We supply equipment to builders of food packing lines, who place our machines beside their conveyors.
They need a wheeled robot cell that portions ingredients from two pans into passing trays, work now done by hand.

1. Volume: 200 cells a year.
2. Size: it rolls through a doorway 1,000 mm wide and 2,400 mm high, and is at most 1,300 mm deep over everything. Empty mass is at most 350 kg.
3. Line: the trays' centre line runs 200 mm in front of the cell's frame, with tray rims 900 mm above the floor.
4. Pans: each holds at least 40 litres and 400 N of food. The cell must know by weight what leaves each pan.
5. Output: three portions side by side in each cycle, 120 ml each, and at least 24 portions a minute. The tool carries 2 kg, counting food and the drag of digging.
6. Changeover: an operator swaps the food tool by hand, without keys. Its shape will change with the ingredient.
7. Refilling: two people change a full pan from the rear. The cell must not tip while they do so.
8. Hygiene: hosed down every day. No grease, exhaust air or loose parts may reach the food.
9. Supply from overhead: 120 V, 15 A socket, 1,300 W at most, and air at 6 bar.
10. Safety: ISO 10218. People work next to the cell. A trapped person must be freed without the arm dropping.
11. Making: our trade is welded stainless equipment, and welding is by hand. Steel moulds and press dies are allowed only for parts that run to 400 a year or more.

**Design reasoning**

**What the line asks of the arm**

Three portions a cycle at 24 a minute leaves 7.5 s per cycle. The tool must reach the pan floors, rise over the rims and pass 200 mm beyond the frame. Every surface near food must drain and survive a hose.

**Where the arm stands**

| Choice | Taken | Rejected, and why |
|---|---|---|
| Motion | six rotary joints in one closed sleeve | a gantry, which puts open slides over the food |
| Mounting | hung from the rear wall, axis at 1,650 mm | a pedestal between the pans: 660 mm less a 150 mm base leaves 255 mm per pan, about 39 litres at the same depth |
| Joint sizes | 120 mm for axes 1 to 3, 80 mm for 4 to 6 | one large size: three large reducers add 4 kg at the wrist, about 35 N m, and take the shoulder past its 150 N m peak |
| Pan change | drawers to the rear | lifting a full pan out through a door, with 47 kg held at arm's length |

The frame is 760 x 760 mm. Two pans of 320 x 630 x 307 mm stand side by side with 10 mm between them and hold about 50 litres each. Electrics fill a sealed box below. A second box, behind the arm, carries the operator's panel.

**Torque, joint by joint**

The links are 425 and 392 mm long. Estimated masses are 4.7 kg for the shoulder, 8.9 upper arm, 3.6 forearm, 2.0 wrist, 1.8 hand and 5.0 tool, plus the 2 kg load.

| Axis | Needs | Rated / peak |
|---|---|---|
| Base | 9.81 x (7 x 0.27 + 21 x 0.14) = 47 N m over the far pan; about 140 N m if the arm is stretched level to one side | 67 / 150 |
| Shoulder | 9.81 x (8.9 x 0.21 + 3.6 x 0.62 + 2.0 x 0.82 + 1.8 x 0.87 + 7 x 0.92) = 135 N m, stretched level with the tool plumb; about 140 N m with the tool level | 67 / 150 |
| Elbow | 9.81 x (3.6 x 0.20 + 2.0 x 0.39 + 1.8 x 0.44 + 7 x 0.49) = 56 N m with the tool plumb; about 64 N m with it level | 67 / 150 |
| Wrists 1, 2 | 9.81 x (5 x 0.16 + 2 x 0.40) = 16 N m with the tool level; wrist 1 needs 9.81 x (1.8 x 0.05 + 5 x 0.11 + 2 x 0.14) = 9 N m with it plumb | 7.8 / 28 |
| Wrist 3 | 9.81 x 7 x 0.042 = 3 N m with the tool level | 7.8 / 28 |

Over the trays, with 0.5 kg of food, the shoulder still holds about 100 N m. That is above its rating and below its peak, so reducer life and motor heat have to be worked out over the whole cycle before release. If either falls short, the shoulder needs a larger reducer and motor, or the tool must lose weight.

Motors of 1.4 and 0.5 N m work through 100:1 strain wave reducers. The brakes hold 2 x 100 = 200 N m and 0.5 x 100 = 50 N m, more than any axis needs. The reducer's own bearing carries each output; its tilting load has to be confirmed with the supplier.

At the wall the moment is about 183 N m. Four M8 screws on a 132 mm circle share it at 183 / (2 x 0.093) = 1 kN each, through a 12 mm plate welded between the rear posts.

**Keeping the joints out of the food**

A coated-cloth bag runs from the arm's base to the tool, clamped at both ends. Nothing slides. Spare cloth is tucked beside the welds and draws out as the arm opens. Software therefore keeps each joint within what the bag allows, measured on the first cell with the bag on. No hard stop backs it up, so the angles at which both encoders of a joint make the controller cut the drives are set inside that range by the joint's stopping angle, and must be proved at full speed.

**Three scoops on one air line**

Each scoop is a pair of hinged halves, closed by a 25 mm cylinder. At 2 bar it gives 412 mm² x 0.2 MPa - 20 N of spring = 62 N. The 40 mm stroke at 150 mm/s takes 0.27 s. A scoop holds about 140 ml. The spring chambers breathe through the hollow arm, so no port opens over food. Two thumb screws release the tool, and the air couples as it seats.

**Pans that roll out, one at a time**

Each scale is a drawer with 744 mm of travel, which brings the pan's rim 6 mm clear of the frame. Two rails of 700 N each carry about 650 N: food, pan and drawer.

With the rear castors trailing forward, the wheels touch 292 mm behind the cell's middle. The rear posts, arm plate and upper box put the mass centre an estimated 70 mm behind that middle, so without weight in front the cell resists tipping with 250 x 9.81 x 0.22 = 540 N m. One full drawer out takes away 25 x 9.81 x 0.744 + 400 x 0.409 = 346 N m, and 190 / 0.8 = 240 N pressed on its end would then tip the cell. A 40 kg bar of 405 x 140 x 90 mm is therefore welded under the front base rail, between the castors. It adds 40 x 9.81 x 0.60 = 235 N m, so that tipping takes 430 / 0.8 = 540 N. Two full drawers out would take 692 of the 775 N m, and about 100 N would tip the cell. One turn button therefore frees either drawer, never both. Air-driven feet behind the castors add support in use.

Two 75 kg load cells stand under each pan, with stops set 0.5 mm away against overload.

**Materials and processes at 200 cells a year**

| Pieces | Material | Process, and what it asks |
|---|---|---|
| Frame, boxes, door frames | stainless 304 | sawn, laser cut, folded; TIG welded, so flat parts and open folds |
| Front bar | stainless 304 | sawn from 90 mm plate; TIG welded under the base rail |
| Pans, 400 a year | stainless 304, 1 mm | deep drawn; tapered walls, round corners |
| Joint housings, elbow | aluminium A356 | sand cast, bored, powder coated |
| Flanges, link tubes | aluminium 6061-T6 | turned, with pilots and radial screws |
| Rotor shafts, encoder hubs | steel C45 | turned, seats ground |
| Joint caps, 600 a year of each size | ABS | injection moulded, 4° draft |
| Scoop halves | PA12 | powder printed, so the shape can follow the ingredient |
| Carrier and blocks of the tool | aluminium 6061-T6 | milled, hard anodised |
| Door panes | polycarbonate, 4 mm | cut from sheet |
| Sleeve | coated fabric | shaped on pads, welded |

Reducers, motors, bearings, brakes, encoders, force sensor, cameras, rails, load cells, cylinders and castors are bought.

**Wires and air**

Mains and air enter at the top rear and run down inside the right rear post. Arm power runs up the left one. In the arm, a harness and a 4 mm air tube share the hollow shafts: 7 + 4 mm in an 18 mm bore, and 5.5 + 4 mm in 11.6 mm in wrists 1 and 2.

**Stopping, and letting someone go**

The stop button or an open door cuts drive power by two channels, sets the brakes and vents the scoops. To free a person, a held enabling switch backs the arm off under motor control at 50 mm/s at most. No switch opens a brake by itself. The way back is chosen on the screen. All this needs power, so a battery must carry controller, drives, brakes, computer, network switch and screen through one such retreat; its size and its place in the full lower box have to be worked out.

**Building and servicing it**

1. Weld and passivate the frame with its front bar; fit castors and feet.
2. Load the electrics on trays and slide these in through the lower openings.
3. Build each joint on the bench, join the arm from its base outward, then close the caps.
4. Fit the cameras, bolt up the arm, pull on the sleeve, fit the tool.
5. Close the upper box with the operator's panel; fit drawers, pans and doors; calibrate cameras and scales.

Behind the rotor only a cap gasket is glued, so brakes, bearings and boards can be changed.

**Check against the brief**

| Need | Verdict |
|---|---|
| 1. Volume | not costed: the processes suit 200 a year, but the welding hours are not worked out |
| 2. Size | met: about 900 mm wide with castor pedals turned out, 2,133 high, 1,140 deep, of 1,000, 2,400 and 1,300 allowed |
| 2. Mass | to be weighed: 290 kg by estimate, 40 kg of it the front bar |
| 3. Tray position | met by the links: the wrist is 682 mm from the shoulder, of 817 possible. Sleeve slack to be tested |
| 4. Pans | capacity met: about 50 litres for the 40 asked; 150 kg of cell capacity each, for 400 N of food. Weighing accuracy to be tested |
| 5. Output | 6.6 s planned, 27 portions a minute; to be tested with the power cap set |
| 5. Load | not shown: on estimated masses the still load takes about 140 of the 150 N m peak at the shoulder and at the base in its worst pose, before any acceleration. It is over rated torque at both, at wrist 1, and at wrist 2 with the tool level, and only 3 N m under it at the elbow. Torques in motion have to be worked out, and joints enlarged where they fall short |
| 6. Changeover | met: two thumb screws |
| 7. Refilling | to be tested: by estimate about 430 N m in hand with one full drawer out |
| 8. Hygiene | to be tested under the hose. Seals, sleeve and rod wipers hold the grease back, exhaust leaves low at the back, and screws over the food are locked, but for the two T-handle screws of the hatch above the pans, which still need locking patches. The anodised tool blocks limit cleaners to near-neutral ones |
| 9. Supply | power not shown: both supplies at full output give 1,320 W before losses, so the arm controller takes at most 750 W from the drive supply. At an estimated 85% efficiency the cell then draws (750 + 320) / 0.85 = 1,260 W, or 10.5 A, just 40 W under the limit. The draw has to be measured, and the cap lowered if it passes 1,300 W. The cap may lengthen the cycle. Air met: the 6 bar is regulated to 4, and to 2 for the scoops |
| 10. Safety | not met without power, the rest to be tested. The front is open to the conveyor and relies on force and speed limits; the joints have no hard stops. Without power the arm cannot back off; only the tool comes off and the pan rolls out |
| 11. Making | met: only the pans, 400 a year, and the joint caps, 600 of each size, need press dies or steel moulds, which are allowed from 400 |

With the scoop tips on a pan floor, the tool's mounting face is 3 mm below the rim. How well the sleeved hand clears the last food in the corners is still to be tried.

The model below still lacks the battery, and its joints still turn as far as they could without the bag. No cell may be released without the battery, nor before the angle limits and the power cap are set at first start-up.

design.py (build123d, millimetres) builds the pieces and their assembly, and ends with product, the parts list, where each made piece names the folder of its shop programs. Its other words: bodies: what moves as one, the first standing still; joins: how the copies of a body hold; joints: a tree, each at 0 in the pose drawn; stops: copies that meet at the end of a range; loops: pins that close a linkage; couples: gears, screws, belts and cables; followers: pushed along until they touch; cables: drawn only; order: each copy with the way it comes from, and how far; show: about six seconds of the product at work; slings: cloth or cord fast to two bodies; carries: the load of its use; yearly: how many are made in a year; spec: the ratings, loads, sizes and flows of such a product; drives: what moves each axis; tools: tool points with their payload. Part 1 of 6:

FILE: design.py
"""Food assembly robot cell: a wheeled stainless frame, a sleeved six-axis arm, three scoops and two pans on scales."""

import math
from collections import defaultdict
from functools import cache

from build123d import *


# ---- Frame, welded stainless 304
WIDTH, DEPTH = 760, 760
FRAME_LOW, FRAME_TOP = 140, 1920
TUBE, TUBE_WALL, TUBE_R = 50, 3, 4
BASE_TOP = FRAME_LOW + TUBE
OUTER, INNER = WIDTH / 2, WIDTH / 2 - TUBE
ANGLE_WALL = 5
POST_HOLE, POST_HOLE_IN, POST_HOLES_Z = 9, 33, (1357, 1377, 1765, 1785)
LOW_HOLE, LOW_HOLE_Z = 6, 950
CABLE_HOLE, CABLE_HOLE_Z = 28, 1902  # the cameras' cables pass the front posts here
REAR_POST, REAR_POST_WALL, REAR_POST_R = 80, 4, 6
REAR_POST_Y = DEPTH - REAR_POST
DUCT_HOLE, DUCT_Y, DUCT_LOW, DUCT_HIGH = 32, DEPTH - REAR_POST / 2, 330, 1820  # the wiring runs inside the rear posts
TOP_RAIL = 90
GUSSET = (22, 55, 5)
CROSS, CROSS_TOP, CROSS_Y = 30, 502, (20, 705)
CHANNEL_FOOT, RAIL_DUCT = (20, 48, 20), 16  # the rear cross rail lies lower by these feet, so that the drawers pass over it
REAR_RAIL_Z, REAR_RAIL_BACK = CROSS_TOP - CHANNEL_FOOT[2] - CROSS / 2, CROSS_Y[1] + CROSS / 2
THIN, SHEET = 2, 3
GASKET_T, SQUEEZED = 3, 2  # closed-cell foam under every cover
# Blind bushes welded into thin walls: body and collar by thread. A cover is clamped on their collars, as high as its squeezed gasket
BUSH, BUSH_LEN, BUSH_THREAD = {4: (7, 10), 5: (8, 11), 6: (9, 13)}, 11, 8
PAD, PAD_T, PAD_BOLTS = 100, 12, 60
CASTOR_X, CASTOR_Y = OUTER - PAD / 2, (PAD / 2, DEPTH - PAD / 2)
WHEEL_D, WHEEL_W, CASTOR_TRAIL, CASTOR_COVER = 100, 32, 38, 84
FOOT_Y, FOOT_BOLTS, FOOT_LIFT, FOOT_STROKE, FOOT_PLATE_END = 880, 70, 30, 45, 930
FOOT_BARREL, FOOT_FLANGE = (64, 78), (90, 10)
FRONT_BAR = (405, 140, 90)  # 40 kg against tipping to the rear; the front castors' pedals swing past its ends
HANDLE_TUBE, HANDLE_WALL, HANDLE_R, HANDLE_OUT, HANDLE_Z = 25, 2, 45, 90, (1295, 1490)
VALVE_PLATE, VALVE_PLATE_X, VALVE_PLATE_Z = (125, 215, 4), 346, 325
VALVE_SCREWS = ((55, 40), (55, 150))

# ---- Lower enclosure
FLOOR_TOP, LID_TOP = BASE_TOP + THIN, 435
WALL_H = LID_TOP - THIN - FLOOR_TOP
WALL_MID = FLOOR_TOP + WALL_H / 2
RECESS, RECESS_HALF, WING = 80, 248, 42
SIDE_X, SIDE_Y0, REAR_WALL_Y = 355, ANGLE_WALL, 754
SERVICE, SERVICE_OPENING = (486, 237), (447, 184)
SERVICE_SCREWS = [(77 * i, 106 * s) for i in range(-3, 4) for s in (-1, 1)] + [(233 * s, 35 * k) for s in (-1, 1) for k in (-1, 1)]
SINK, SINK_OPENING, SINK_X = (300, 194), (256, 150), 49
SINK_SCREWS = [(SINK_X + 75 * s, 87 * k) for s in (-1, 1) for k in (-1, 1)] + [(SINK_X + 141 * s, 42 * k) for s in (-1, 1) for k in (-1, 1)]
SEPARATOR_X, SEPARATOR_OUT, SEPARATOR_TOP = -176, 50, 68
SEPARATOR_SCREWS, SEPARATOR_HANGERS = ((-22, 84), (22, 84)), ((-20, 20), (20, 20))
BULKHEADS = ((SEPARATOR_X - 36, -48), (SEPARATOR_X + 44, -48))
COVER, COVER_Y, COVER_OPENING = (548, 222), 374, (420, 168)
COVER_LIP, COVER_PLAY, COVER_TILT, COVER_DROP, GASKET_TRIM = 14.5, 0.2, 4, 5.5, 8  # each side cover is hooked behind a strip under the lid and swung shut; its gasket ends below the strip
COVER_SCREWS = [(128 * i, -98) for i in range(-2, 3)]
COVER_WINGS = ((-232, 12), (226, 12))
SCALE_GLANDS = ((-251, 500), (79, 500))  # beyond the middle of the drawers' travel
VALVE_GLAND, BREATHER = (290, 60), (-250, 60)
MAIN_SWITCH, RELIEF_AT, RELIEF, PANEL_HOLE = (220, -55), (-150, 40), 40, 22.5
# Bought electrics, by size and middle, are screwed to three trays on the bench. Each tray goes in through an opening, onto studs in the floor
UNITS = {"Vision computer": ((240, 170, 80), (0, 250)), "Logic supply": ((160, 97, 32), (0, 412)), "Arm controller": ((300, 180, 90), (0, 590)),
         "Mains breaker": ((72, 50, 70), (245, 225)), "Drive supply": ((127, 250, 42), (245, 428)),
         "Weighing amplifier": ((110, 120, 36), (-245, 255)), "Air regulator": ((100, 50, 110), (-245, 390)), "Safety contactor": ((144, 90, 100), (-245, 508))}
TRAYS = {"Middle": ((320, 560), (0, 410), [(140 * s, y) for s in (-1, 1) for y in (145, 420)]),
         **{name: ((160, 410), (245 * s, 375), [(245 * s, y) for y in (180, 570)]) for name, s in (("Right", 1), ("Left", -1))}}
TRAY_T, SOCKET_PITCH, EARTH_AT = 5, 18, (245, 610)
WELD_STUD, WELD_HEAD, WELD_HOLE = 16, (11, 2), 5.2  # located by holes in the floor, and welded to its underside
STUDS = [EARTH_AT, *(p for _, _, studs in TRAYS.values() for p in studs)]
LOCK_WASHER_T, LUG_T, LUG_REACH, LUG_BARREL = 1, 1, 16, 4.4

# ---- Upper box
BOX_LOW, BOX_KNEE, BOX_FRONT, BOX_NOSE = 1520, 1745, 683, 509
BOX_TOP = FRAME_TOP - THIN
BOX_MID = (BOX_LOW + SHEET + BOX_TOP) / 2
ARM_PLATE, ARM_PLATE_Y, ARM_PLATE_Z = 12, BOX_FRONT + SHEET, (1560, 1738)
HATCH, HATCH_UP = (630, 190), 122
HATCH_SCREWS = [(303 * s, 45 * k) for s in (-1, 1) for k in (-1, 0, 1)] + [(70 * s, 82 * k) for s in (-1, 1) for k in (-1, 1)]
HATCH_WINGS = ((-190, -20), (190, -20))
HATCH_OPENING = (320, 130)
BACK_COVER, BACK_OPENING = (644, 380), (590, 330)
BACK_SCREWS = [(155 * i, 178 * k) for i in range(-2, 3) for k in (-1, 0, 1) if abs(i) == 2 or k]
SCREEN, SCREEN_X, SCREEN_SCREWS = (270, 185, 28), -60, [(110 * s, 70 * k) for s in (-1, 1) for k in (-1, 1)]
STOP_AT, RELEASE_AT, PLUG_PARKS = (190, -90), (190, 0), ((-270, 90), (-220, 90))
TOWER_AT, ANTENNAS = (8, 715), ((-230, 715), (-130, 715))
SUPPLY_GLANDS, CAMERA_GLANDS = ((295, DUCT_Y - 7.5), (262, DUCT_Y + 1.5)), ((-300, 590), (300, 590))
PLUGS = {"Mains plug": (36, 70), "Air coupling": (22, 55)}
TOP_UNITS = {"Network switch": ((200, 80, 36), (-130, 630)), "Arm junction": ((76, 50, 40), (30, 645)), "Tool valve": ((76, 50, 40), (130, 645))}
STUD_HOLE = 16.5

# ---- Boom and cameras
ROOF, ROOF_WALL, BOOM_Y, STUB_END = 30, 3, -140, 500
RIDGE_X, RIDGE_Z = OUTER - TUBE / 2, FRAME_TOP + (ROOF + ROOF_WALL) / math.sqrt(2)
TIE_R, TIE_HOLE = 14, 6
BOOM_TIES, LONG_TIES = (-168, -67, 70, 186), (-168, 70, 186)
STUB_TIES = {1: (-93, 109, 269, 449), -1: (140, 322)}
CAMERA_BOX, CAMERA_AT, CAMERA_ROLL = (170, 60, 52), (292, -175, 1883), 16
CAMERA_POST, CAMERA_LID, CAMERA_GASKET, CAMERA_WINDOW = 8, 4, 2, (112, 22)
CAMERA_CORNERS = [((CAMERA_BOX[0] / 2 - THIN - CAMERA_POST / 2) * s, (CAMERA_BOX[1] / 2 - THIN - CAMERA_POST / 2) * k) for s in (-1, 1) for k in (-1, 1)]
CAMERA_BODY, CAMERA_SCREWS = (124, 32, 42), ((-22.5, 0), (22.5, 0))
CAMERA_LEG, CAMERA_LEG_T, CAMERA_LEG_TOP, CAMERA_LEGS = 14, 5, 1930, {"Short": (-58, 0), "Long": (66, 34)}  # place along the housing, lean
PAN_CAMERA_Z = 1566

# ---- Guards
DOOR_X, REAR_DOOR_Y = 366, 738
HINGE_Y, HINGE_OUT, HINGE_REACH, HINGE_H, DOOR_EDGE = 70, 11, 20, 20, 15
DOOR_FLANGE, DOOR_GAP, PANE_T, PANE_LAP, PANE_HOLE, TAB = 18, 8, 4, 6, 7.5, (24, 16)


class SideDoor:
    name, pane, hand, low, wide, high, corner = "Right", "Side", 1, 485, 587, 1340, (22, 50)
    opening = (55, 532, 47, 1299)  # from the hinge edge and from the foot
    tabs_up, tabs_along = (190, 510, 830, 1150), (293.5,)
    plate = (427, 532, 47, 87)
    hinges, latch = (135, 1235), 720


class LeftDoor(SideDoor):
    name, hand = "Left", -1


class RearDoor:
    name, pane, hand, low, wide, high, corner = "Rear", "Rear", 1, 912, 617, 603, None
    opening = (40, 550, 45, 566)
    tabs_up, tabs_along = (143, 470), (137, 453)
    plate = (228, 362, 528, 566)
    hinges, latch = (40, 560), 278


LATCH, LATCH_PLATE, LATCH_BOLT, LATCH_THROW, LATCH_SCREWS = (40, 48, 10), 3, 5, 9, ((-22, -17), (-22, 17))
LATCH_PAD = (12, 120)
DOOR_STOP, KEEPER = (26, 30), (15, 24, 5)
SWITCH, SWITCH_LEN, SWITCH_IN, SWITCH_DROP, TAG = 12, 14, 12, 130, (10, 25, 3)  # a coded switch in the post reads a tag on each door's flange

# ---- Scales and pans
SCALE_X = 165
PAN, PAN_Y, PAN_T = (320, 630, 307), 337, 1
PAN_RIM, PAN_SKIRT, PAN_TAPER, PAN_CORNER, PAN_FLOOR_R, PAN_RIM_R = 9, 6, 16, 27, 24, 3
# Each scale is a drawer. It rolls out to the rear on two telescopic rails with end stops, until its pan stands clear of the frame and is lifted off
SCALE_HALF, SCALE_H, SCALE_LIP, SCALE_FLANGE, SCALE_BOLT_X, SCALE_SLOT = 150, 54, 20, 23, 135, 8
RAIL, RAIL_WALL, RAIL_Y, RAIL_Z, RAIL_TRAVEL = (22, 730, 32), 5, 375, 533.5, 744
RAIL_SCREWS = {"outer": [165 * k for k in range(-2, 3)], "inner": [140 * k for k in range(-2, 3)]}
RAIL_WASHER = (10, 5.3, 1)  # ISO 7089 M5: it keeps each bolt's tip clear of the sliding middle bar
DRAWER_HALF, DRAWER_Y, DRAWER_TOP = SCALE_HALF - SHEET - RAIL[0], (20, 729.5), 549
DRAWER_FRONT, DRAWER_GRIP, DRAWER_TAB, DRAWER_SWITCH_X = (248, 76), (110, 28, 548), 30, 95
SCALE_WINDOW, WEIGH_WINDOW = (200, 440), (120, 440)
CELL, CELL_X, CELL_Y, CELL_PAD, CELL_SCREW_Y = (112, 36, 28), 31, (58, 596), 25, 9
CELL_BEAM = (238, 40, 10)  # welded under the base at each cell
CELL_BAR, SPACER, SPACER_X, SPACER_SCREWS = (174, 40, 8), (50, 30, 20), 25, ((-15, 0), (15, 0))
OVERLOAD, OVERLOAD_AT, OVERLOAD_GAP, BAR_STOP_X = (44, 20, 12), (-61, -12), 0.5, -12
END_POST, END_POST_OUT, END_SCREW, END_SCREW_Z = (16, 12, 32), 28, 16, 22  # its set screw takes a knock along the pan before the cell does
CELL_LOW = CROSS_TOP + SHEET
WEIGH_LOW, WEIGH_HALF, WEIGH_DROP, WEIGH_LIP, WEIGH_Y = CELL_LOW + CELL[2] + CELL_BAR[2] + SPACER[2], 114, 39, 17, (34, 620)
CRADLE_LOW, CRADLE_STOP, CRADLE_GUIDE, CRADLE_H = WEIGH_LOW + SHEET, 144, 400, 88
CRADLE_PLAY, CRADLE_KNEE, CRADLE_FLARE = 2.5, 62, 20  # play on each side of the pan; above the knee the guides and the rear stop lean out and lead it in
RUNNER, RUNNER_X, RUNNER_Y, RUNNER_SCREWS, RUNNER_SINK = (20, 8), 75, (46, 620), (110, 333, 556), 13  # the pan stands on these
PAN_LOW, PAN_LIFT = CRADLE_LOW + SHEET + RUNNER[1], 90
# One turn button stands upright behind the rails of both drawers, held by a ball plunger. Swung aside to its pin it frees one drawer,
# whose rail then keeps it across the other: only one pan can be out at a time
BUTTON_SIDE, BUTTON_T, BUTTON_R, BUTTON_SWING = ((33, -20), (42, 77)), 10, 6, 25
BUTTON_PLATE, BUTTON_SPOT, BUTTON_GAP = (60, 30, 23), 17, 0.1  # the spot face under the screw's head sets the button's end play
BUTTON_PIVOT, PIVOT_THREAD, PIVOT_NECK, PIVOT_HEAD, PIVOT_SOCKET = (10, 10), (8, 13), (6.25, 2.8), (16, 7), (5, 4.2)  # ISO 7379 shoulder screw
BUTTON_PIN, BUTTON_SLOT, BUTTON_LEVER = 4, 10, 20  # the pin and the plunger lie this far to either side of the pivot
PLUNGER, PLUNGER_BALL, PLUNGER_STROKE, DETENT, DETENT_PILOT = (6, 15), 3.5, 1, 2.8, (2, 3)
CLIP, CLIP_T, CLIP_UP, CLIP_EAR = (88, 54), 2, 252, ((13, 17), (27, 7))
WIRE, WIRE_R, WIRE_LOOP, HANDLE_SWING = 7, 12, (76, 108, 54), (-121.1, 3.4)

ARM_BASE = Vector(55, ARM_PLATE_Y, 1650)
SHOULDER_H, UPPER_ARM, FOREARM, WRIST_SIDE, WRIST_2, WRIST_3 = 163, 425, 392, 133, 100, 100
ELBOW_OUT, ELBOW_FACE, ELBOW_LEN, ELBOW_WALL, ELBOW_R = 59, 64, 104, 7, 24
BASE_TURN, UPPER_ARM_RISE, FOREARM_RISE = 20, 57, -99
BASE_D, BASE_T, BASE_PCD, BASE_BORE, BASE_DOWEL = 150, 14, 132, 88, 8
RADIAL_ANGLES = range(30, 390, 60)
STANDOFF_ANGLES, BRAKE_ANGLES = (60, 180, 300), (0, 120, 240)
KEY_ANGLE = 60  # one radial pin clocks each spigot in its socket; the encoders of a joint are zeroed on a fixture against these holes
BOARD_T, CAP_WALL, SEAL_W, BASE_SEAL = 1.6, 2.5, 4, (90, 2)
# Each encoder reader lies in a pack of shim rings, 1 mm in all. Rings of 0.1 are moved from one side to the other until a feeler gauge shows the air gap; the cap's height stays. Drawn as two rings
SHIM, READ_GAP, READ_CHIP = (3, 6, 0.5), 0.4, 0.6
OUTPUT_PILOT, PLATE_PILOT, GUARD_LIP, GUARD_LEAD, RING_T, HUB_COLLAR, SHAFT_FLAT = 2, 4.5, 1, 0.3, 3, 2, 0.45
FIT, SPIGOT_FIT, PRESS, RING_PRESS, BEARING_PRESS, BEARING_FLOAT, BOND = 0.04, 0.09, 0.02, 0.025, 0.01, 0.01, 0.05  # bearing seats are finished to 0.007, dowel holes reamed to 0.01
GUARD_PRESS = 0.04  # the guard tube in the output flange, whose seat is turned and grows more than the tube when warm
ISO_FLANGE, ISO_RECESS, ISO_PCD, ISO_DOWEL = 63, 31.5, 50, 6  # ISO 9409-1-50-4-M6
SENSOR_H, SENSOR_PCD, SENSOR_PILOT, SENSOR_PIN, TOOL_WEB = 28, 42, 20, 4, 6  # the force sensor between the last joint and the changer


class Large:
    """Module of axes 1 to 3, along z from the reducer's seat toward the output"""
    name, barrel, front, rear, rear_bore, floor = "Large", 120, 26, -106, 102, -62
    side_z, side_face, socket, socket_out, socket_depth, radial, radial_len, well, well_floor = -52, 68, 96, 106, 13.5, 5, 12, 60, 47
    gear, gear_flange, gear_t, gear_pcd, gear_n, gear_screw, gear_len, gear_body, gear_depth = 25, 115, 9, 102, 12, 4, 16, 90, 27.5
    out_z, out_d, out_pcd, out_len, in_z, in_d, in_pcd, in_shaft, in_bore = 21, 76, 57, 14, -33.5, 42, 35.5, 35, 29
    shoulder, pocket, pocket_floor, guard, guard_bore, seal, seal_seat = 27, 80, 30, 20, 18, 110, 116
    radial_in, key, tail, output_ring = 7, 6, (30, 42, 7), (24, 32)
    stator, stack, stack_top, winding, rim, gap_d, rotor_bore = 85, 13, -41, 5.5, 2.2, 63, 51
    shaft, shaft_bore, bearing, bearing_w, plate_t = 45, 41.6, 55, 6, 6
    brake, brake_h, brake_pcd, brake_len, small_screw, standoffs, standoff_pcd = 74, 14, 66, 18, 3, (20, 8, 15), 92
    board, board_hole, notch, tube, tube_bore = 100, 22, 37.5, 86, 80
    harness, lane, duct_x, turn_x, lead = 7, 3, 45, 51, 2
    # Mouths of the driver board's plugs (XT60 and MR30), and the height of their middles over its underside
    plugs, motor_pitch = {"centre": (-22.5, 0, 5.8), "edge": (26.5, 15, 5.8), "motor": (27, -20.5, 4.2)}, 3.5
    waist, waist_ends, neck = ((50, -20), (50, -50), (55.5, -58), (55.5, -97)), (-12, -103), (38, 41, 51)


class Small:
    """Module of axes 4 to 6"""
    name, barrel, front, rear, rear_bore, floor = "Small", 80, 24, -80, 73, -55.5
    side_z, side_face, socket, socket_out, socket_depth, radial, radial_len, well, well_floor = -25, 50, 64, 72, 11, 4, 10, 44, 32.5
    gear, gear_flange, gear_t, gear_pcd, gear_n, gear_screw, gear_len, gear_body, gear_depth = 14, 74, 7, 64, 8, 3, 12, 54, 26
    out_z, out_d, out_pcd, out_len, in_z, in_d, in_pcd, in_shaft, in_bore = 19, 45, 34, 12, -32.5, 27, 20.5, 18, 14
    shoulder, pocket, pocket_floor, guard, guard_bore, seal, seal_seat = 25, 52, 27, 13, 11.6, 70, 75
    radial_in, key, tail, output_ring = 6, 4, (20, 27, 4), (16, 22)
    stator, stack, stack_top, winding, rim, gap_d, rotor_bore = 60, 10, -38.5, 4.5, 1.8, 43, 33
    shaft, shaft_bore, bearing, bearing_w, plate_t = 30, 26.5, 37, 4, 4
    brake, brake_h, brake_pcd, brake_len, small_screw, standoffs, standoff_pcd = 50, 11, 44.5, 14, 2.5, (16, 6, 12), 65
    board, board_hole, notch, tube, tube_bore = 72, 15, 25.5, 60, 54
    harness, lane, duct_x, turn_x, lead = 5.5, 2.5, 33.7, 35.6, 1.6
    plugs, motor_pitch = {"centre": (-13.5, 0, 4.2), "edge": (19.6, 13.2, 4.2), "motor": (20.5, -13, 3.8)}, 3  # XT30 and Micro-Fit 3.0
    waist, waist_ends, neck = ((35, -14), (35, -42)), (-10, -48), (28, 20, 28)


for module in (Large, Small):
    module.collar = module.gear_flange + 0.5
    module.reach = module.shoulder - module.side_z
    module.plate_back = module.floor - module.plate_t
    module.reader_z = module.plate_back - module.standoffs[0] - SHIM[2]
    module.board_z = module.reader_z - BOARD_T - SHIM[2] - module.standoffs[1]
    module.cap_z = module.board_z - BOARD_T - module.standoffs[2]
    module.shaft_end = module.reader_z + READ_CHIP + READ_GAP
    module.tail_z = module.shaft_end + RING_T + HUB_COLLAR
    module.race_z = module.floor + 1.5 - module.bearing_w
    module.recess, module.motor_ring = module.in_shaft + 5, (module.shaft - 1, module.shaft + 8)
    module.plugs |= {"encoder": (module.notch - 1, 0, 3.1), "brake": (module.notch - 1, 13, -2.1), "centre signal": (module.board_hole / 2 + 4, 0, 3.7), "edge signal": (module.notch - 1, -12, -2.1)}
BASE_H = SHOULDER_H - Large.reach
FOREARM_SIDE = Large.side_face - ELBOW_OUT
WRIST_NECK = WRIST_SIDE - FOREARM_SIDE - Small.reach - Small.side_face
WRIST_DUCT, WRIST_DUCT_Z, WRIST_DUCT_X = (14, 16.2), -48.1, 30.8  # a slot that the harness passes with its plugs on

# ---- Utensil, below the tool flange's face
CHANGER, CHANGER_H, CHANGER_BORE, CHANGER_FLOOR, CHANGER_PILOT, LOCK_Z = 98, 18, 76, 7, 4, -12.5
HUB, HUB_LOW, HUB_BORE, HUB_FLOOR, HUB_SCREWS = 86, -30, 70, -26, ((-26, -10), (26, -10))
LOCK_LEN, LOCK_TIP, LOCK_SEAT, LOCK_DRAW = 16, 1.2, 2.5, 0.4  # the thumb screws' cones bear on seats that lie lower than they do, and so draw the hub up
HUB_PIN, HUB_PIN_AT, HUB_DRAINS = (8, 28), (0, -25), ((-16, 24), (16, 24))
AIR_Z, AIR_NOSE = -21.5, (6, -17)  # the air is coupled as the hub goes into the changer
VENT_X, VENT_NOSE, TUBE_PASS = 12, 4.5, 5.5  # a second coupling lets the cylinders breathe from inside the arm
BRANCH_Z, BANJO, BANJO_REACH, BANJO_TUBE = -27, 7, 9, 5  # fittings on the ports: a cross on the middle cylinder, an elbow on each outer one
SCOOP_PITCH, SCOOP_W, SCOOP_Y, SCOOP_Z, STROKE = 56, 52, -42, -236, 40
CARRIER, CARRIER_Y, CARRIER_WEB, CYLINDER_Z = (144, 44, 36), -10, 10, -48
CYLINDER, CYLINDER_LEN, PISTON_ROD = 32, 92, 10
PISTON_Z, PISTON_H, PORTS, PORT_SEAT = 38, 6, (34, 88), 15.5  # along the barrel: the piston at rest, and the M5 ports at nose and tail
NOSE, NOSE_LEN, NOSE_OUT, NOSE_NUT = 22, 22, 8, (27, 7)  # M22 x 1.5 as ISO 6432; the barrel is turned port up, and locked by the nut
WIPER, WIPER_LEN, WIPER_HEAD = 14, 8, (17, 5)  # M14 x 1.5
BLOCK, BLOCK_Y, BLOCK_LOW = (43, 36, 58), -110, -90
BLOCK_FACE, BLOCK_SOLE = 14, (23, 19)  # an upright, and a sole that slopes to shed water
GUIDE_BLOCK, GUIDE_BLOCK_AT, GUIDE_SCREWS = (30, 78, 24), (4, -9), ((-3, -26), (-3, -14))
GUIDE_X, GUIDE_Z, GUIDE_SHAFT, GUIDE_BUSH = 11, -78, (8, 148), (10, 12)
GUIDE_FIT = 0.02  # the shaft is f7, for ISO 3547 wrapped bushes that close up in their H7 seat
FINGER_FOOT, FOOT_GROOVE, NUT_OUT, FINGER_OUT = (16, 44, 6), 1.5, 58, 85
FINGER_T, FINGER_ROOT, FINGER_EYE = 6, 11, 8
FINGER_TOP = BLOCK_LOW + FOOT_GROOVE - FINGER_FOOT[2]
FINGER_PIN, SCOOP_PIN, SCOOP_WALL, KNUCKLE, CROWN_R = (42, -26), 3.3, 2.5, 6, 25
SCOOP_SIDE = ((0.3, 0), (0.3, 14), (16, 12), (59, -31), (59, -64), (42.3, -67))  # outward and up from the crown hinge, scoop open
FINGER_DROP = FINGER_TOP - SCOOP_Z - FINGER_PIN[1]
FINGER_LEAN = math.degrees(math.atan2(FINGER_OUT - FINGER_PIN[0], FINGER_DROP))
FINGER_LEN = math.hypot(FINGER_OUT - FINGER_PIN[0], FINGER_DROP)
COUPLING = (17, 19, 16, 44)  # across flats and height of the hexagon, diameter of the grip, whole height
COUPLING_NECK, COUPLING_FLATS = (11, 19, 25), 14

# ---- Sleeve: one closed, loose bag from the arm's base to the tool. Nothing slides on anything: its slack folds and twists with the joints.
# rows along each bulge: z, x from and to, y from and to, height of the gathers round it, height of the pleats along it
# folds: angle and z of the two ends, height (a crease is negative) and half width
SLEEVE_WALL, SLEEVE_GRIP, RING_STEP, RING_POINTS, WRIST_BAG_TURN = 0.3, 0.1, 5, 96, 35
SHOULDER_SEAM, WRIST_SEAM, ELBOW_SEAM = 160, 130, 200  # the welds lie at these heights over the shoulder's axis
# The cloth that the arm needs to reach out lies tucked in beside the welds, this deep, and is drawn out as the shoulder and the elbow open
UPPER_TUCKS, FOREARM_TUCKS, TUCK_GAP, TUCK_SLIT = (75, 50), (90, 30), 2, (1, 2.5)
# A band clamp seals each cuff. The tool's cuff is clamped inside out on the force sensor, and the bag is then turned back over the arm.
# The base's mouth is cut wide enough to pass the elbow and is gathered under its clamp, but drawn smooth
BASE_SPOUT, TOOL_SPOUT, CUFF, BAND, BAND_SCREW = (14, 20), (2, 9), 11, (9, 0.7), (9, 22)  # a cuff is welded to the spout at each end
COLLAR_T, COLLAR_SLIT = 2, 5  # a slit collar is sprung round each link tube. The bag is pulled over it, and neither creeps nor chafes there


class ShoulderBag:
    fullness, wave = 2.4, 52
    rows = ((17, -78, 78, -78, 78, 0, 0), (30, -80, 80, -77, 80, 1, 0), (55, -78, 76, -73, 78, 3, 2), (85, -88, 78, -76, 80, 3, 2), (108, -98, 80, -80, 84, 3, 2), (150, -110, 80, -84, 104, 4, 3),
            (195, -116, 82, -86, 134, 3, 3), (228, -116, 82, -84, 152, 1, 1), (242, -102, 66, -62, 142, 0, 0), (251, -60, 8, -10, 96, 0, 0))
    folds = ((40, 150, 48, 240, -18, 55), (80, 230, 20, 240, 7, 9), (5, 244, -75, 207, -5, 9))


class UpperBag:
    fullness, wave = 2.9, 70
    rows = ((-82, -192, -90, -14, 12, 0, 0), (-74, -230, -56, -40, 36, 0, 0), (-46, -250, -38, -68, 70, 0, 0), (0, -256, -32, -84, 86, 0, 0), (45, -254, -42, -107, 70, 1, 1),
            (100, -252, -65, -145, 26, 0, 3), (150, -244, -76, -178, -14, 0, 3), (200, -236, -77, -206, -51, 0, 3), (250, -228, -74, -235, -87, 0, 2), (285, -218, -70, -253, -115, 0, 0), (310, -204, -70, -262, -140, 0, 0))
    folds = ((272, 240, 255, 120, 9, 10), (290, 230, 285, 130, -6, 12), (235, 250, 225, 140, 4, 8), (240, 244, 325, 214, 4, 6))


class ElbowBag:
    fullness, wave = 2.5, 75
    rows = ((-158, 70, 130, 20, 60, 0, 0), (-146, 10, 168, -10, 80, 0, 0), (-116, -90, 166, -42, 92, 0, 1), (-84, -136, 146, -74, 104, 1, 1), (-48, -162, 138, -89, 104, 1, 1),
            (0, -175, 130, -95, 102, 1, 2), (46, -166, 112, -86, 92, 1, 2), (86, -148, 48, -68, 76, 0, 1), (110, -124, -26, -40, 44, 0, 0), (118, -100, -58, -14, 16, 0, 0))
    folds = ((248, -12, 254, -106, -25, 13), (255, 12, 269, -100, 9, 8), (234, 85, 264, 9, 4, 7), (281, 50, 284, -89, 7, 8), (284, 63, 303, -35, -4, 9), (256, 58, 244, 9, -5, 8),
             (237, 39, 231, -70, 6, 9), (238, -40, 230, -116, 7, 8), (222, -40, 213, -111, 5, 7), (268, -103, 300, -91, 8, 8), (300, -91, 330, -87, 8, 8), (322, -105, 380, -158, -7, 9),
             (336, -73, 352, -140, 7, 9), (320, -7, 362, -55, 6, 8))


class ForearmBag:
    fullness, wave = 2.3, 60
    rows = ((25, -70, 49, -232, -128, 0, 0), (60, -80, 55, -242, -129, 2, 2), (92, -82, 57, -245, -132, 0, 2), (140, -76, 52, -251, -144, 0, 2), (200, -71, 46, -257, -153, 0, 1),
            (250, -78, 46, -264, -159, 0, 0), (295, -83, 50, -270, -165, 0, 0))
    folds = ((292, 245, 294, 98, 7, 7), (280, 240, 245, 95, 4, 7), (258, 240, 232, 130, -6, 8), (325, 235, 337, 90, 5, 7), (232, 240, 218, 185, 7, 8), (255, 77, 350, 77, -7, 6))


class WristBag:
    fullness, wave = 3, 46
    rows = ((-98, -54, 60, -52, 54, 0, 0), (-84, -57, 66, -57, 60, 0, 1), (-62, -56, 124, -60, 66, 1, 1), (-36, -52, 190, -66, 76, 1, 1), (12, -49, 234, -78, 84, 1, 1),
            (52, -49, 243, -88, 84, 1, 1), (92, -39, 228, -86, 80, 2, 1), (118, 0, 198, -72, 68, 1, 1), (134, 50, 160, -44, 44, 0, 0))
    folds = ((229, 111, 270, 96, 6, 7), (270, 96, 302, 97, 7, 7), (300, 97, 309, 37, 7, 8), (230, 96, 266, 64, 9, 8), (266, 64, 315, 12, 10, 8), (256, 90, 307, 36, -10, 8), (212, 62, 267, 57, 5, 7),
             (250, 45, 305, 8, -6, 8), (204, 12, 257, 22, 5, 6), (257, 22, 302, -3, 6, 6), (302, -3, 370, -40, 7, 8), (205, -2, 295, -10, -5, 8), (200, -27, 280, -36, 6, 7),
             (258, -72, 286, -46, 7, 8), (284, -44, 312, -36, 8, 8), (235, -50, 272, -52, -8, 9), (211, -43, 239, -91, 5, 8))


class SagBag:
    fullness, wave = 2.2, 50
    rows = ((-118, 108, 136, 56, 84, 0, 0), (-111, 78, 166, 32, 108, 0, 0), (-88, 60, 192, 8, 122, 1, 3), (-50, 58, 206, -12, 120, 2, 3), (-10, 76, 196, -4, 104, 0, 0),
            (6, 100, 160, 16, 64, 0, 0))
    folds = ((243, -76, 274, -60, -28, 17), (292, -50, 300, -100, 8, 9))


class TailBag:
    fullness, wave = 2.4, 44
    rows = ((-84, -40, 40, -40, 40, 0, 0), (-75, -52, 60, -56, 52, 0, 0), (-50, -57, 90, -66, 60, 1, 1), (-10, -57, 108, -70, 74, 3, 2), (25, -54, 104, -70, 76, 3, 1),
            (60, -48, 84, -66, 62, 0, 0))
    folds = ()


UP = (Align.CENTER, Align.CENTER, Align.MIN)
DOWN = (Align.CENTER, Align.CENTER, Align.MAX)
CUT = Mode.SUBTRACT
X, Y, Z = Vector(1, 0, 0), Vector(0, 1, 0), Vector(0, 0, 1)
PITCH = {2.5: 0.45, 3: 0.5, 4: 0.7, 5: 0.8, 6: 1, 8: 1.25, 10: 1.5}
CLEAR = {2.5: 2.9, 3: 3.4, 4: 4.5, 5: 5.5, 6: 6.6, 8: 9}


def polar(d, angles):
    return [(d / 2 * math.cos(math.radians(a)), d / 2 * math.sin(math.radians(a))) for a in angles]


def spaced(n, start=0):
    return [start + 360 * k / n for k in range(n)]


def facing(origin, z, x=None):
    """A place whose z axis points along z."""
    return Plane(origin, x_dir=x, z_dir=z).location


def broken(points, size=0.5):
    """An anticlockwise outline with its square outside corners chamfered."""
    out = []
    for a, b, c in zip(points[-1:] + points[:-1], points, points[1:] + points[:1]):
        u, v = Vector(b) - Vector(a), Vector(c) - Vector(b)
        if b[0] > 0 and u.normalized().cross(v.normalized()).Z > 0.99 and min(u.length, v.length) > 1.9 * size:
            out += [tuple(Vector(b) - u.normalized() * size)[:2], tuple(Vector(b) + v.normalized() * size)[:2]]
        else:
            out.append(b)
    return out


def outline(points, plane=Plane.XY):
    with BuildSketch(plane) as sketch:
        area = sum(a[0] * b[1] - a[1] * b[0] for a, b in zip(points, [*points[1:], points[0]]))
        Polygon(*(points if area > 0 else points[::-1]), align=None)
    return sketch.sketch


def turn(points, mode=Mode.ADD):
    """Revolves an outline of (radius, z) about z."""
    revolve(outline(points, Plane.XZ), Axis.Z, mode=mode)


def ring(outer, inner, low, high, mode=Mode.ADD):
    turn([(inner / 2, low), (outer / 2, low), (outer / 2, high), (inner / 2, high)], mode)


def block(x, y, z, mode=Mode.ADD):
    """A box between two values on each axis."""
    with Locations((sum(x) / 2, sum(y) / 2, sum(z) / 2)):
        Box(abs(x[1] - x[0]), abs(y[1] - y[0]), abs(z[1] - z[0]), mode=mode)


def peg(at, way, d, length, mode=Mode.ADD):
    with Locations(facing(at, way)):
        Cylinder(d / 2, length, align=UP, mode=mode)


def holes(points, d, depth, plane=Plane.XY):
    """Holes that go down from a plane."""
    with Locations(plane), Locations(*points):
        Cylinder(d / 2, depth, align=DOWN, mode=CUT)


def blind(points, d, depth, plane=Plane.XY, tapped=True):
    """Blind holes with the drill's point; a tapped one is drilled three pitches deeper."""
    core, end = (round(d - PITCH[d] + 0.01, 1), depth + 3 * PITCH[d]) if tapped else (d, depth)
    with Locations(plane), Locations(*points):
        Cylinder(d / 2, depth, align=DOWN, mode=CUT)
        if tapped:
            Cylinder(core / 2, end, align=DOWN, mode=CUT)
        with Locations((0, 0, -end)):
            Cone(0, core / 2, 0.3 * core, align=DOWN, mode=CUT)


def sunk(place, d, depth):
    """Clearance hole and countersink for an ISO 10642 screw."""
    with Locations(place):
        Cylinder(CLEAR[d] / 2, depth, align=DOWN, mode=CUT)
        Cone(d / 2, 1.12 * d, 0.62 * d, align=DOWN, mode=CUT)


def radial(d, z, angles=RADIAL_ANGLES):
    """Places round a socket or spigot, z axis outward."""
    return [Rot(0, 0, a) * Pos(d / 2, 0, z) * Rot(0, 90, 0) for a in angles]


def strip(points, t, plane, r=None):
    """Section of folded sheet along the middle line through points, with inner bend radius r."""
    r, path = r or t, [Vector(p) for p in points]
    ways = [(b - a).normalized() for a, b in zip(path, path[1:])]
    left = [Vector(-w.Y, w.X) for w in ways]
    mitres = [left[0], *((a + b) / (1 + a.dot(b)) for a, b in zip(left, left[1:])), left[-1]]
    sides = {s: [p + m * (s * t / 2) for p, m in zip(path, mitres)] for s in (1, -1)}
    with BuildSketch(plane) as sketch:
        Polygon(*sides[-1], *sides[1][::-1], align=None)
        for k in range(1, len(path) - 1):
            inside = 1 if ways[k - 1].cross(ways[k]).Z > 0 else -1
            for s in (1, -1):
                fillet(sketch.vertices().sort_by_distance(sides[s][k])[0], r if s == inside else r + t)
    return sketch.sketch


def slab(size, t, r=0, at=(0, 0), plane=Plane.XY, mode=Mode.ADD):
    """A rectangle with round corners, extruded t from a plane."""
    with BuildSketch(plane) as sketch, Locations(at):
        RectangleRounded(*size, r) if r else Rectangle(*size)
    extrude(sketch.sketch, t, mode=mode)


def box_tube(w, h, wall, r, length, plane=Plane.XY):
    slab((w, h), length, r, plane=plane)
    slab((w - 2 * wall, h - 2 * wall), length, r - wall, plane=plane, mode=CUT)


def prism(flats, low, high, mode=Mode.ADD):
    with BuildSketch(Plane.XY.offset(low)) as sketch:
        RegularPolygon(flats / 2, 6, major_radius=False)
    extrude(sketch.sketch, high - low, mode=mode)


def bent(points, r, d, wall=0):
    """Rod or tube along points in the XY plane, bent at each corner."""
    with BuildLine() as path:
        FilletPolyline(*points, radius=r)
    with BuildSketch(Plane((*points[0], 0), z_dir=Vector(points[1]) - Vector(points[0]))) as section:
        Circle(d / 2)
        if wall:
            Circle(d / 2 - wall, mode=CUT)
    sweep(section.sketch, path.wire())


# ================================================================ Standard parts
@cache
def make_cap_screw(d, length):
    with BuildPart() as screw:
        head = {2.5: 4.5, 3: 5.5, 4: 7, 5: 8.5, 6: 10, 8: 13}[d] / 2
        turn([(0, -length), (0.4 * d, -length), (d / 2, 0.1 * d - length), (d / 2, 0), (head, 0), (head, 0.9 * d), (head - 0.1 * d, d), (0, d)])
        prism({2.5: 2, 3: 2.5, 4: 3, 5: 4, 6: 5, 8: 6}[d], 0.45 * d, d, CUT)
    return screw.part


@cache
def make_sunk_screw(d, length):
    with BuildPart() as screw:
        turn([(0, -length), (0.4 * d, -length), (d / 2, 0.1 * d - length), (d / 2, -0.62 * d), (1.12 * d, 0), (0, 0)])
        prism({4: 2.5, 5: 3}[d], -0.44 * d, 0, CUT)
    return screw.part


@cache
def make_button_screw(d, length):
    with BuildPart() as screw:
        head = {3: 5.7, 4: 7.6, 6: 10.5}[d] / 2
        turn([(0, -length), (0.4 * d, -length), (d / 2, 0.1 * d - length), (d / 2, 0), (head, 0), (head, 0.08 * d), (0.9 * head, 0.22 * d), (0.68 * head, 0.42 * d), (0.4 * d, 0.55 * d), (0, 0.55 * d)])
        prism({3: 2, 4: 2.5, 6: 4}[d], 0.2 * d, d, CUT)
    return screw.part


@cache
def make_hex_bolt(d, length):
    flats, high = {4: (7, 2.8), 5: (8, 3.5), 6: (10, 4), 8: (13, 5.3)}[d]
    with BuildPart() as bolt:
        prism(flats, 0, high)
        turn([(flats / 2, high), (flats, high - 0.3 * flats), (flats, high)], CUT)
        turn([(0, -length), (0.4 * d, -length), (d / 2, 0.1 * d - length), (d / 2, 0), (0, 0)])
    return bolt.part


@cache
def make_sealing_bolt(d, length):
    with BuildPart() as bolt:
        add(make_hex_bolt(d, length + 1).moved(Pos(0, 0, 1)))
        ring({4: 9, 5: 11.8}[d], 0, 0, 1)
    return bolt.part


@cache
def make_dome_bolt(d, length):
    with BuildPart() as bolt:
        add(make_sealing_bolt(d, length))
        ring(1.6 * d, 0, d / 2, 1.8 * d)
        fillet(bolt.edges().sort_by(Axis.Z)[-1], 0.7 * d)
    return bolt.part


@cache
def make_nut(d, insert=0):
    flats, high = {5: (8, 4.7), NOSE: NOSE_NUT, RELIEF: (46, 5)}[d]
    with BuildPart() as nut:
        prism(flats, 0, high)
        if insert:
            ring(flats - 0.8, 0, high, high + insert)
        Hole(d / 2)
    return nut.part


@cache
def make_dome_nut(d):
    flats, r = d + 3, (d + 2.6) / 2
    with BuildPart() as nut:
        ring(2 * r, 0, 0, 2 * d)
        fillet(nut.edges().sort_by(Axis.Z)[-1], r - 0.3)
        prism(flats, 0, 0.8 * d)
        ring(d, 0, 0, 1.2 * d, CUT)
    return nut.part


@cache
def make_weld_bush(d):
    body, collar = BUSH[d]
    with BuildPart() as bush:
        turn([(0, SQUEEZED - BUSH_LEN), (body / 2, SQUEEZED - BUSH_LEN), (body / 2, 0), (collar / 2, 0), (collar / 2, SQUEEZED), (0, SQUEEZED)])
        holes([(0, 0)], d, BUSH_THREAD, Plane.XY.offset(SQUEEZED))
    return bush.part


@cache
def make_washer(outer, bore, t):
    with BuildPart() as washer:
        ring(outer, bore, 0, t)
    return washer.part


@cache
def make_lock_washer():
    with BuildPart() as washer:
        ring(10, 5.3, 0, LOCK_WASHER_T)
    return washer.part


@cache
def make_shim_ring():
    with BuildPart() as shim:
        ring(SHIM[1], SHIM[0], 0, SHIM[2])
    return shim.part


@cache
def make_earth_lug():
    with BuildPart() as lug:
        Cylinder(5, LUG_T, align=UP)
        block((-1.5, 1.5), (0, LUG_REACH - 6), (0, LUG_T))
        peg((0, LUG_REACH, LUG_BARREL / 2), (0, -1, 0), LUG_BARREL, 8)
        ring(5.3, 0, 0, LUG_T, CUT)
    return lug.part


@cache
def make_dowel(d, length):
    with BuildPart() as pin:
        turn(broken([(0, 0), (d / 2, 0), (d / 2, length), (0, length)], 0.1 * d))
    return pin.part


@cache
def make_pull_dowel(d, length):
    with BuildPart() as pin:
        add(make_dowel(d, length))
        holes([(0, 0)], d / 2, d, Plane.XY.offset(length))
    return pin.part


@cache
def make_set_screw(d, length):
    with BuildPart() as screw:
        turn([(0, -length), (0.38 * d, -length), (d / 2, 0.12 * d - length), (d / 2, 0), (0, 0)])
        prism(d / 2, -0.6 * d, 0, CUT)
    return screw.part


@cache
def make_weld_stud():
    with BuildPart() as stud:
        turn([(0, -WELD_HEAD[1]), (WELD_HEAD[0] / 2, -WELD_HEAD[1]), (WELD_HEAD[0] / 2, 0), (2.5, 0), (2.5, WELD_STUD - 0.5), (2, WELD_STUD), (0, WELD_STUD)])
    return stud.part


@cache
def make_o_ring(bore, cord):
    with BuildPart() as seal:
        Torus((bore + cord) / 2, cord / 2)
    return seal.part


@cache
def make_stud():
    with BuildPart() as stud:
        Cylinder(3, 25, align=DOWN)
    return stud.part


@cache
def make_wing_screw():
    with BuildPart() as screw:
        turn([(0, -8), (3, -8), (3, 0), (14, 0), (14, 3), (8, 6), (7, 20), (0, 20)])
        extrude(outline([(-8, 14), (8, 14), (34, 20), (34, 29), (-34, 29), (-34, 20)], Plane.XZ), 3, both=True)
    return screw.part


@cache
def make_gland():
    with BuildPart() as gland:
        prism(19, 0, 4)
        prism(19, 7, 17)
        turn([(0, -8), (8, -8), (8, 17), (9, 17), (8, 22), (6, 24), (0, 24)])
        Hole(4.5)
    return gland.part


@cache
def make_grommet():
    r, wall = DUCT_HOLE / 2, REAR_POST_WALL
    with BuildPart() as grommet:
        turn([(r - 3, -wall - 2), (r - 0.5, -wall - 2), (r + 0.6, -wall), (r, -wall), (r, 0), (r + 3, 0), (r + 3, 2), (r - 3, 2)])
    return grommet.part


@cache
def make_lock_nut():
    with BuildPart() as nut:
        prism(19, 0, 3)
        Hole(8)
    return nut.part


@cache
def make_standoff(d, length):
    with BuildPart() as post:
        prism(d + 2.5, 0, length)
        Cylinder(d / 2, standoff_stud(d, length), align=DOWN)
        holes([(0, 0)], d, 5, Plane.XY.offset(length))
    return post.part


def standoff_stud(d, length):
    """The lowest standoff reaches through the bearing plate into the housing."""
    return {(3, 20): 12, (2.5, 16): 9}.get((d, length), 6)


# ================================================================ Arm
def side_plane(face, z):
    return Plane((face, 0, z), x_dir=(0, 0, -1), z_dir=(1, 0, 0))


def socket_holes(j, mouth):
    """Six countersunk holes and the seat of the pin, round a socket whose mouth looks along z of that place."""
    wall = (j.socket_out - j.socket) / 2 + 1
    for place in radial(j.socket_out, -j.radial_in):
        sunk(mouth * place, j.radial, wall)
    holes([(0, 0)], j.key - PRESS, wall, Plane(mouth * radial(j.socket_out, -j.radial_in, [KEY_ANGLE])[0]))


def socket(j, plane):
    """Bore with lead-in that takes a spigot of module j."""
    with Locations(plane):
        Cylinder(j.socket / 2, j.socket_depth, align=DOWN, mode=CUT)
        Cone(j.socket / 2 - 0.5, j.socket / 2 + 0.5, 1, align=DOWN, mode=CUT)
    socket_holes(j, plane.location)


def spigot_holes(j, z, bore, key_angle):
    for d, angles in ((j.radial, RADIAL_ANGLES), (j.key + 0.03, [key_angle])):
        for place in radial(j.socket, z, angles):
            holes([(0, 0)], d, (j.socket - bore) / 2 + 1, Plane(place))


def housing_bores(j):
    """Diameter and the two ends of each bore, from the output to the cap."""
    gear_end = -j.gear_depth - 2
    return [(j.collar, j.front, 0), (j.gear_body + 0.02, 0, gear_end), (j.stator - 2 * j.rim + 2, gear_end, j.stack_top), (j.stator + BOND, j.stack_top, j.floor), (j.rear_bore, j.floor, j.rear)]


@cache
def housing_form(j):
    """The outside: a barrel that is waisted round the motor, and the necked boss of the side socket. The pattern maker waxes R3 into the corner between them"""
    r, boss, (neck, neck_x, flare_x) = j.barrel / 2, j.socket_out / 2, j.neck
    with BuildPart() as form:
        turn([(0, j.front), (r, j.front), (r, j.waist_ends[0]), *j.waist, (r, j.waist_ends[1]), (r, j.rear), (0, j.rear)])
        revolve(outline([(0, 0), (0, neck), (neck_x, neck), (flare_x, boss), (j.side_face, boss), (j.side_face, 0)], Plane.XY.offset(j.side_z)), Axis((0, 0, j.side_z), (1, 0, 0)))
    return form.part

@cache
def make_housing(j):
    with BuildPart() as housing:
        add(housing_form(j))
        for d, high, low in housing_bores(j):
            ring(d, 0, low, high, CUT)
        ring(j.seal_seat, 0, j.front - SEAL_W, j.front, CUT)
        for d, z, way in ((j.seal_seat, j.front, -1), (j.gear_body, 0, -1), (j.stator, j.floor, 1)):  # lead-ins
            turn([(0, z), (d / 2 + 0.5, z), (d / 2 - 0.5, z + way), (0, z + way)], CUT)
        side = side_plane(j.side_face, j.side_z)
        socket(j, side)
        holes([(0, 0)], j.well, j.side_face - j.well_floor, side)  # the harness turns here, toward the boards
        blind(polar(j.gear_pcd, spaced(j.gear_n, 180 / j.gear_n)), j.gear_screw, j.gear_len - j.gear_t + 1.5)
        back = Plane((0, 0, j.floor), x_dir=(1, 0, 0), z_dir=(0, 0, -1))
        blind(polar(j.standoff_pcd, STANDOFF_ANGLES), j.small_screw, 7, back)
        if j is Small:
            slab(WRIST_DUCT, j.side_face - WRIST_DUCT_X, 3.5, (0, WRIST_DUCT_Z), Plane.YZ.offset(WRIST_DUCT_X), CUT)
    return housing.part


def output_flange_outline(j, neck=0):
    """The rim is the seal's running face; the ring behind stands in the recess of the reducer's output."""
    r, pilot, spigot, hollow = j.seal / 2, (j.recess - FIT) / 2, (j.socket - SPIGOT_FIT) / 2, j.in_shaft / 2 + 1
    low, top, lip = j.out_z - OUTPUT_PILOT + 0.2, j.shoulder + neck, j.pocket_floor - GUARD_LIP
    tip, seat = top + j.socket_depth - 0.5, (j.guard + PRESS - GUARD_PRESS) / 2
    outside = [(pilot, low), (pilot, j.out_z), (r - 0.5, j.out_z), (r, j.out_z + 1.3), (r, top), (spigot, top), (spigot, tip)]
    inside = [(j.pocket / 2, tip), (j.pocket / 2, j.pocket_floor), (j.guard_bore / 2, j.pocket_floor), (j.guard_bore / 2, lip), (seat, lip), (seat, j.out_z + 1.5),
              (hollow, j.out_z + 1.5), (hollow, low)]
    return broken(outside + inside, 0.3)


@cache
def make_output_flange(j, neck=0):
    with BuildPart() as flange:
        turn(output_flange_outline(j, neck))
        holes(polar(j.out_pcd, spaced(j.gear_n)), CLEAR[j.gear_screw], j.pocket_floor - j.out_z, Plane.XY.offset(j.pocket_floor))
        spigot_holes(j, j.shoulder + neck + j.radial_in, j.pocket, -KEY_ANGLE)
    return flange.part


def tail_seat(j):
    """Diameter and inner end of the bore in which the guard tube's bearing floats."""
    return j.tail[1] + BEARING_FLOAT, j.tail_z + j.tail[2] + 1


def rotor_shaft_outline(j):
    seat, hub, r = j.stack_top + 2, j.stack_top - j.stack - 3, (j.shaft + BEARING_PRESS) / 2
    land, tail, step, (bore, bore_end) = (j.rotor_bore - FIT) / 2, (j.shaft - BOND) / 2, (j.motor_ring[0] + RING_PRESS) / 2, tail_seat(j)
    shoulder = [(r + 1.5, j.floor + 1.5), (r + 1.5, hub), (land, hub)] if j is Large else [(land, j.floor + 1.5)]
    return broken([(step, j.shaft_end), (step, j.shaft_end + RING_T), (tail, j.shaft_end + RING_T), (tail, j.race_z - 1), (r, j.race_z), (r, j.floor + 1.5), *shoulder, (land, seat),
                   (j.rotor_bore / 2 + 2, seat), (j.rotor_bore / 2 + 2, j.in_z + 3), ((j.in_d + FIT) / 2, j.in_z + 3), ((j.in_d + FIT) / 2, j.in_z), (j.in_bore / 2, j.in_z),
                   (j.in_bore / 2, j.in_z - 4), (j.shaft_bore / 2, j.in_z - 4), (j.shaft_bore / 2, bore_end + 1), (bore / 2, bore_end), (bore / 2, j.shaft_end)], 0.3)


@cache
def make_rotor_shaft(j):
    with BuildPart() as shaft:
        turn(rotor_shaft_outline(j))
        holes(polar(j.in_pcd, spaced(6)), CLEAR[3], 4, Plane.XY.offset(j.in_z))
        for s in (-1, 1):  # flats that drive the brake's disc
            block((s * (j.shaft / 2 - SHAFT_FLAT), s * j.shaft), (-j.shaft, j.shaft), (j.shaft_end, j.plate_back), CUT)
    return shaft.part


def bearing_plate_outline(j):
    """The reducer locates the rotor, so this bearing's outer ring floats."""
    front, rim, r, pilot, seat = j.floor + 1.5, j.floor + PLATE_PILOT, j.rear_bore / 2 - 0.6, (j.stator + BOND - 0.02) / 2, (j.bearing + BEARING_FLOAT) / 2
    return broken([(r, j.plate_back), (r, j.floor), (pilot, j.floor), (pilot, rim), (pilot - 1.2, rim), (pilot - 1.2, front), (seat, front), (seat, j.race_z - 0.4),
                   (j.bearing / 2 - 1.2, j.race_z - 0.4), (j.bearing / 2 - 1.2, j.plate_back)], 0.3)


@cache
def make_bearing_plate(j):
    with BuildPart() as plate:
        turn(bearing_plate_outline(j))
        block((j.notch, j.barrel), (-j.barrel, j.barrel), (j.rear, 0), CUT)  # the leads pass this flat
        top = Plane.XY.offset(j.floor + 1.5)
        holes(polar(j.standoff_pcd, STANDOFF_ANGLES), CLEAR[j.small_screw], 10, top)
        holes(polar(j.brake_pcd, BRAKE_ANGLES), j.small_screw, 10, top)
    return plate.part


def guard_tube_length(j):
    return j.pocket_floor - j.shaft_end - 2 * GUARD_LIP


@cache
def make_guard_tube(j):
    with BuildPart() as tube:
        ring(j.guard + PRESS, j.guard_bore, 0, guard_tube_length(j))  # faced to length within 0.05: it places the output's encoder ring
        chamfer(tube.edges().filter_by(GeomType.CIRCLE).group_by(SortBy.RADIUS)[-1], GUARD_LEAD)
    return tube.part


def encoder_hub_outline(j):
    """Sits on the guard tube's tail against a lip, and carries the output's encoder ring beside a bearing of its own."""
    ring_seat, collar, seat = (j.output_ring[0] + RING_PRESS) / 2, j.output_ring[1] / 2, (j.tail[0] + BEARING_PRESS) / 2
    low, high = j.shaft_end, j.tail_z + j.tail[2]
    return broken([(ring_seat, low), (ring_seat, low + RING_T), (collar, low + RING_T), (collar, j.tail_z), (seat, j.tail_z), (seat, high), (j.guard / 2, high), (j.guard / 2, low + GUARD_LIP),
                   (j.guard_bore / 2, low + GUARD_LIP), (j.guard_bore / 2, low)], 0.3)


@cache
def make_encoder_hub(j):
    with BuildPart() as hub:
        turn(encoder_hub_outline(j))
    return hub.part


def cap_height(j):
    return j.rear - SQUEEZED - j.cap_z


@cache
def make_cap(j):
    high, draft = cap_height(j), math.tan(math.radians(4))
    with BuildPart() as cap:
        Cone(j.barrel / 2, j.barrel / 2 - draft * (high + CAP_WALL), high + CAP_WALL, align=UP)
        fillet(cap.edges().sort_by(Axis.Z)[-1], 3)
        Cone(j.barrel / 2 - CAP_WALL, j.barrel / 2 - CAP_WALL - draft * high, high, align=UP, mode=CUT)
        fillet(cap.faces().filter_by(Plane.XY).sort_by(Axis.Z)[1].edges(), 0.7)
        holes(polar(j.standoff_pcd, STANDOFF_ANGLES), CLEAR[j.small_screw], CAP_WALL + 0.1, Plane.XY.offset(high + CAP_WALL))
    return cap.part


@cache
def make_cap_gasket(j):
    with BuildPart() as gasket:
        ring(j.barrel, j.rear_bore, 0, GASKET_T)
    return gasket.part


@cache
def bare_board(j):
    with BuildPart() as board:
        ring(j.board, j.board_hole, 0, BOARD_T)
        block((j.notch, j.board), (-j.board, j.board), (0, BOARD_T), CUT)
        holes(polar(j.standoff_pcd, STANDOFF_ANGLES), j.small_screw + 0.2, BOARD_T, Plane.XY.offset(BOARD_T))
    return board.part


@cache
def make_driver_board(j):
    with BuildPart() as board:
        add(bare_board(j))
        if j is Small:
            holes([(j.plugs["motor"][0] - 4.6, j.plugs["motor"][1])], 3, BOARD_T, Plane.XY.offset(BOARD_T))  # peg of the motor's socket
    return board.part


def link_tube_outline(j, length):
    r, end, waist, tip = (j.socket - SPIGOT_FIT) / 2, j.socket_out / 2 - 1, j.tube / 2, j.socket_depth - 0.5
    flare = 3 * (end - waist)
    return broken([(r, -tip), (r, 0), (end, 0), (end, 8), (waist, 8 + flare), (waist, length - 8 - flare), (end, length - 8), (end, length), (r, length), (r, length + tip),
                   (j.tube_bore / 2, length + tip), (j.tube_bore / 2, -tip)])


UPPER_TUBE, FORE_TUBE = UPPER_ARM - 2 * Large.side_face, FOREARM - ELBOW_FACE - Small.side_face


@cache
def make_link_tube(j, length):
    with BuildPart() as tube:
        turn(link_tube_outline(j, length))
        for z, key_angle in ((-j.radial_in, KEY_ANGLE), (length + j.radial_in, -KEY_ANGLE if j is Large else 180 - KEY_ANGLE)):
            spigot_holes(j, z, j.tube_bore, key_angle)
    return tube.part


@cache
def elbow_form():
    r = Large.socket_out / 2
    with BuildPart() as barrel:
        turn([(0, 0), (r, 0), (r, ELBOW_LEN - 3), (0, ELBOW_LEN + 3)])
        fillet(barrel.edges().filter_by(GeomType.CIRCLE).sort_by(Axis.Z)[-1], ELBOW_R)
        peg((0, 0, ELBOW_OUT), (1, 0, 0), Small.socket_out, ELBOW_FACE)
        fillet(barrel.edges().filter_by(lambda e: e.geom_type not in (GeomType.LINE, GeomType.CIRCLE)), 3)
    return barrel.part
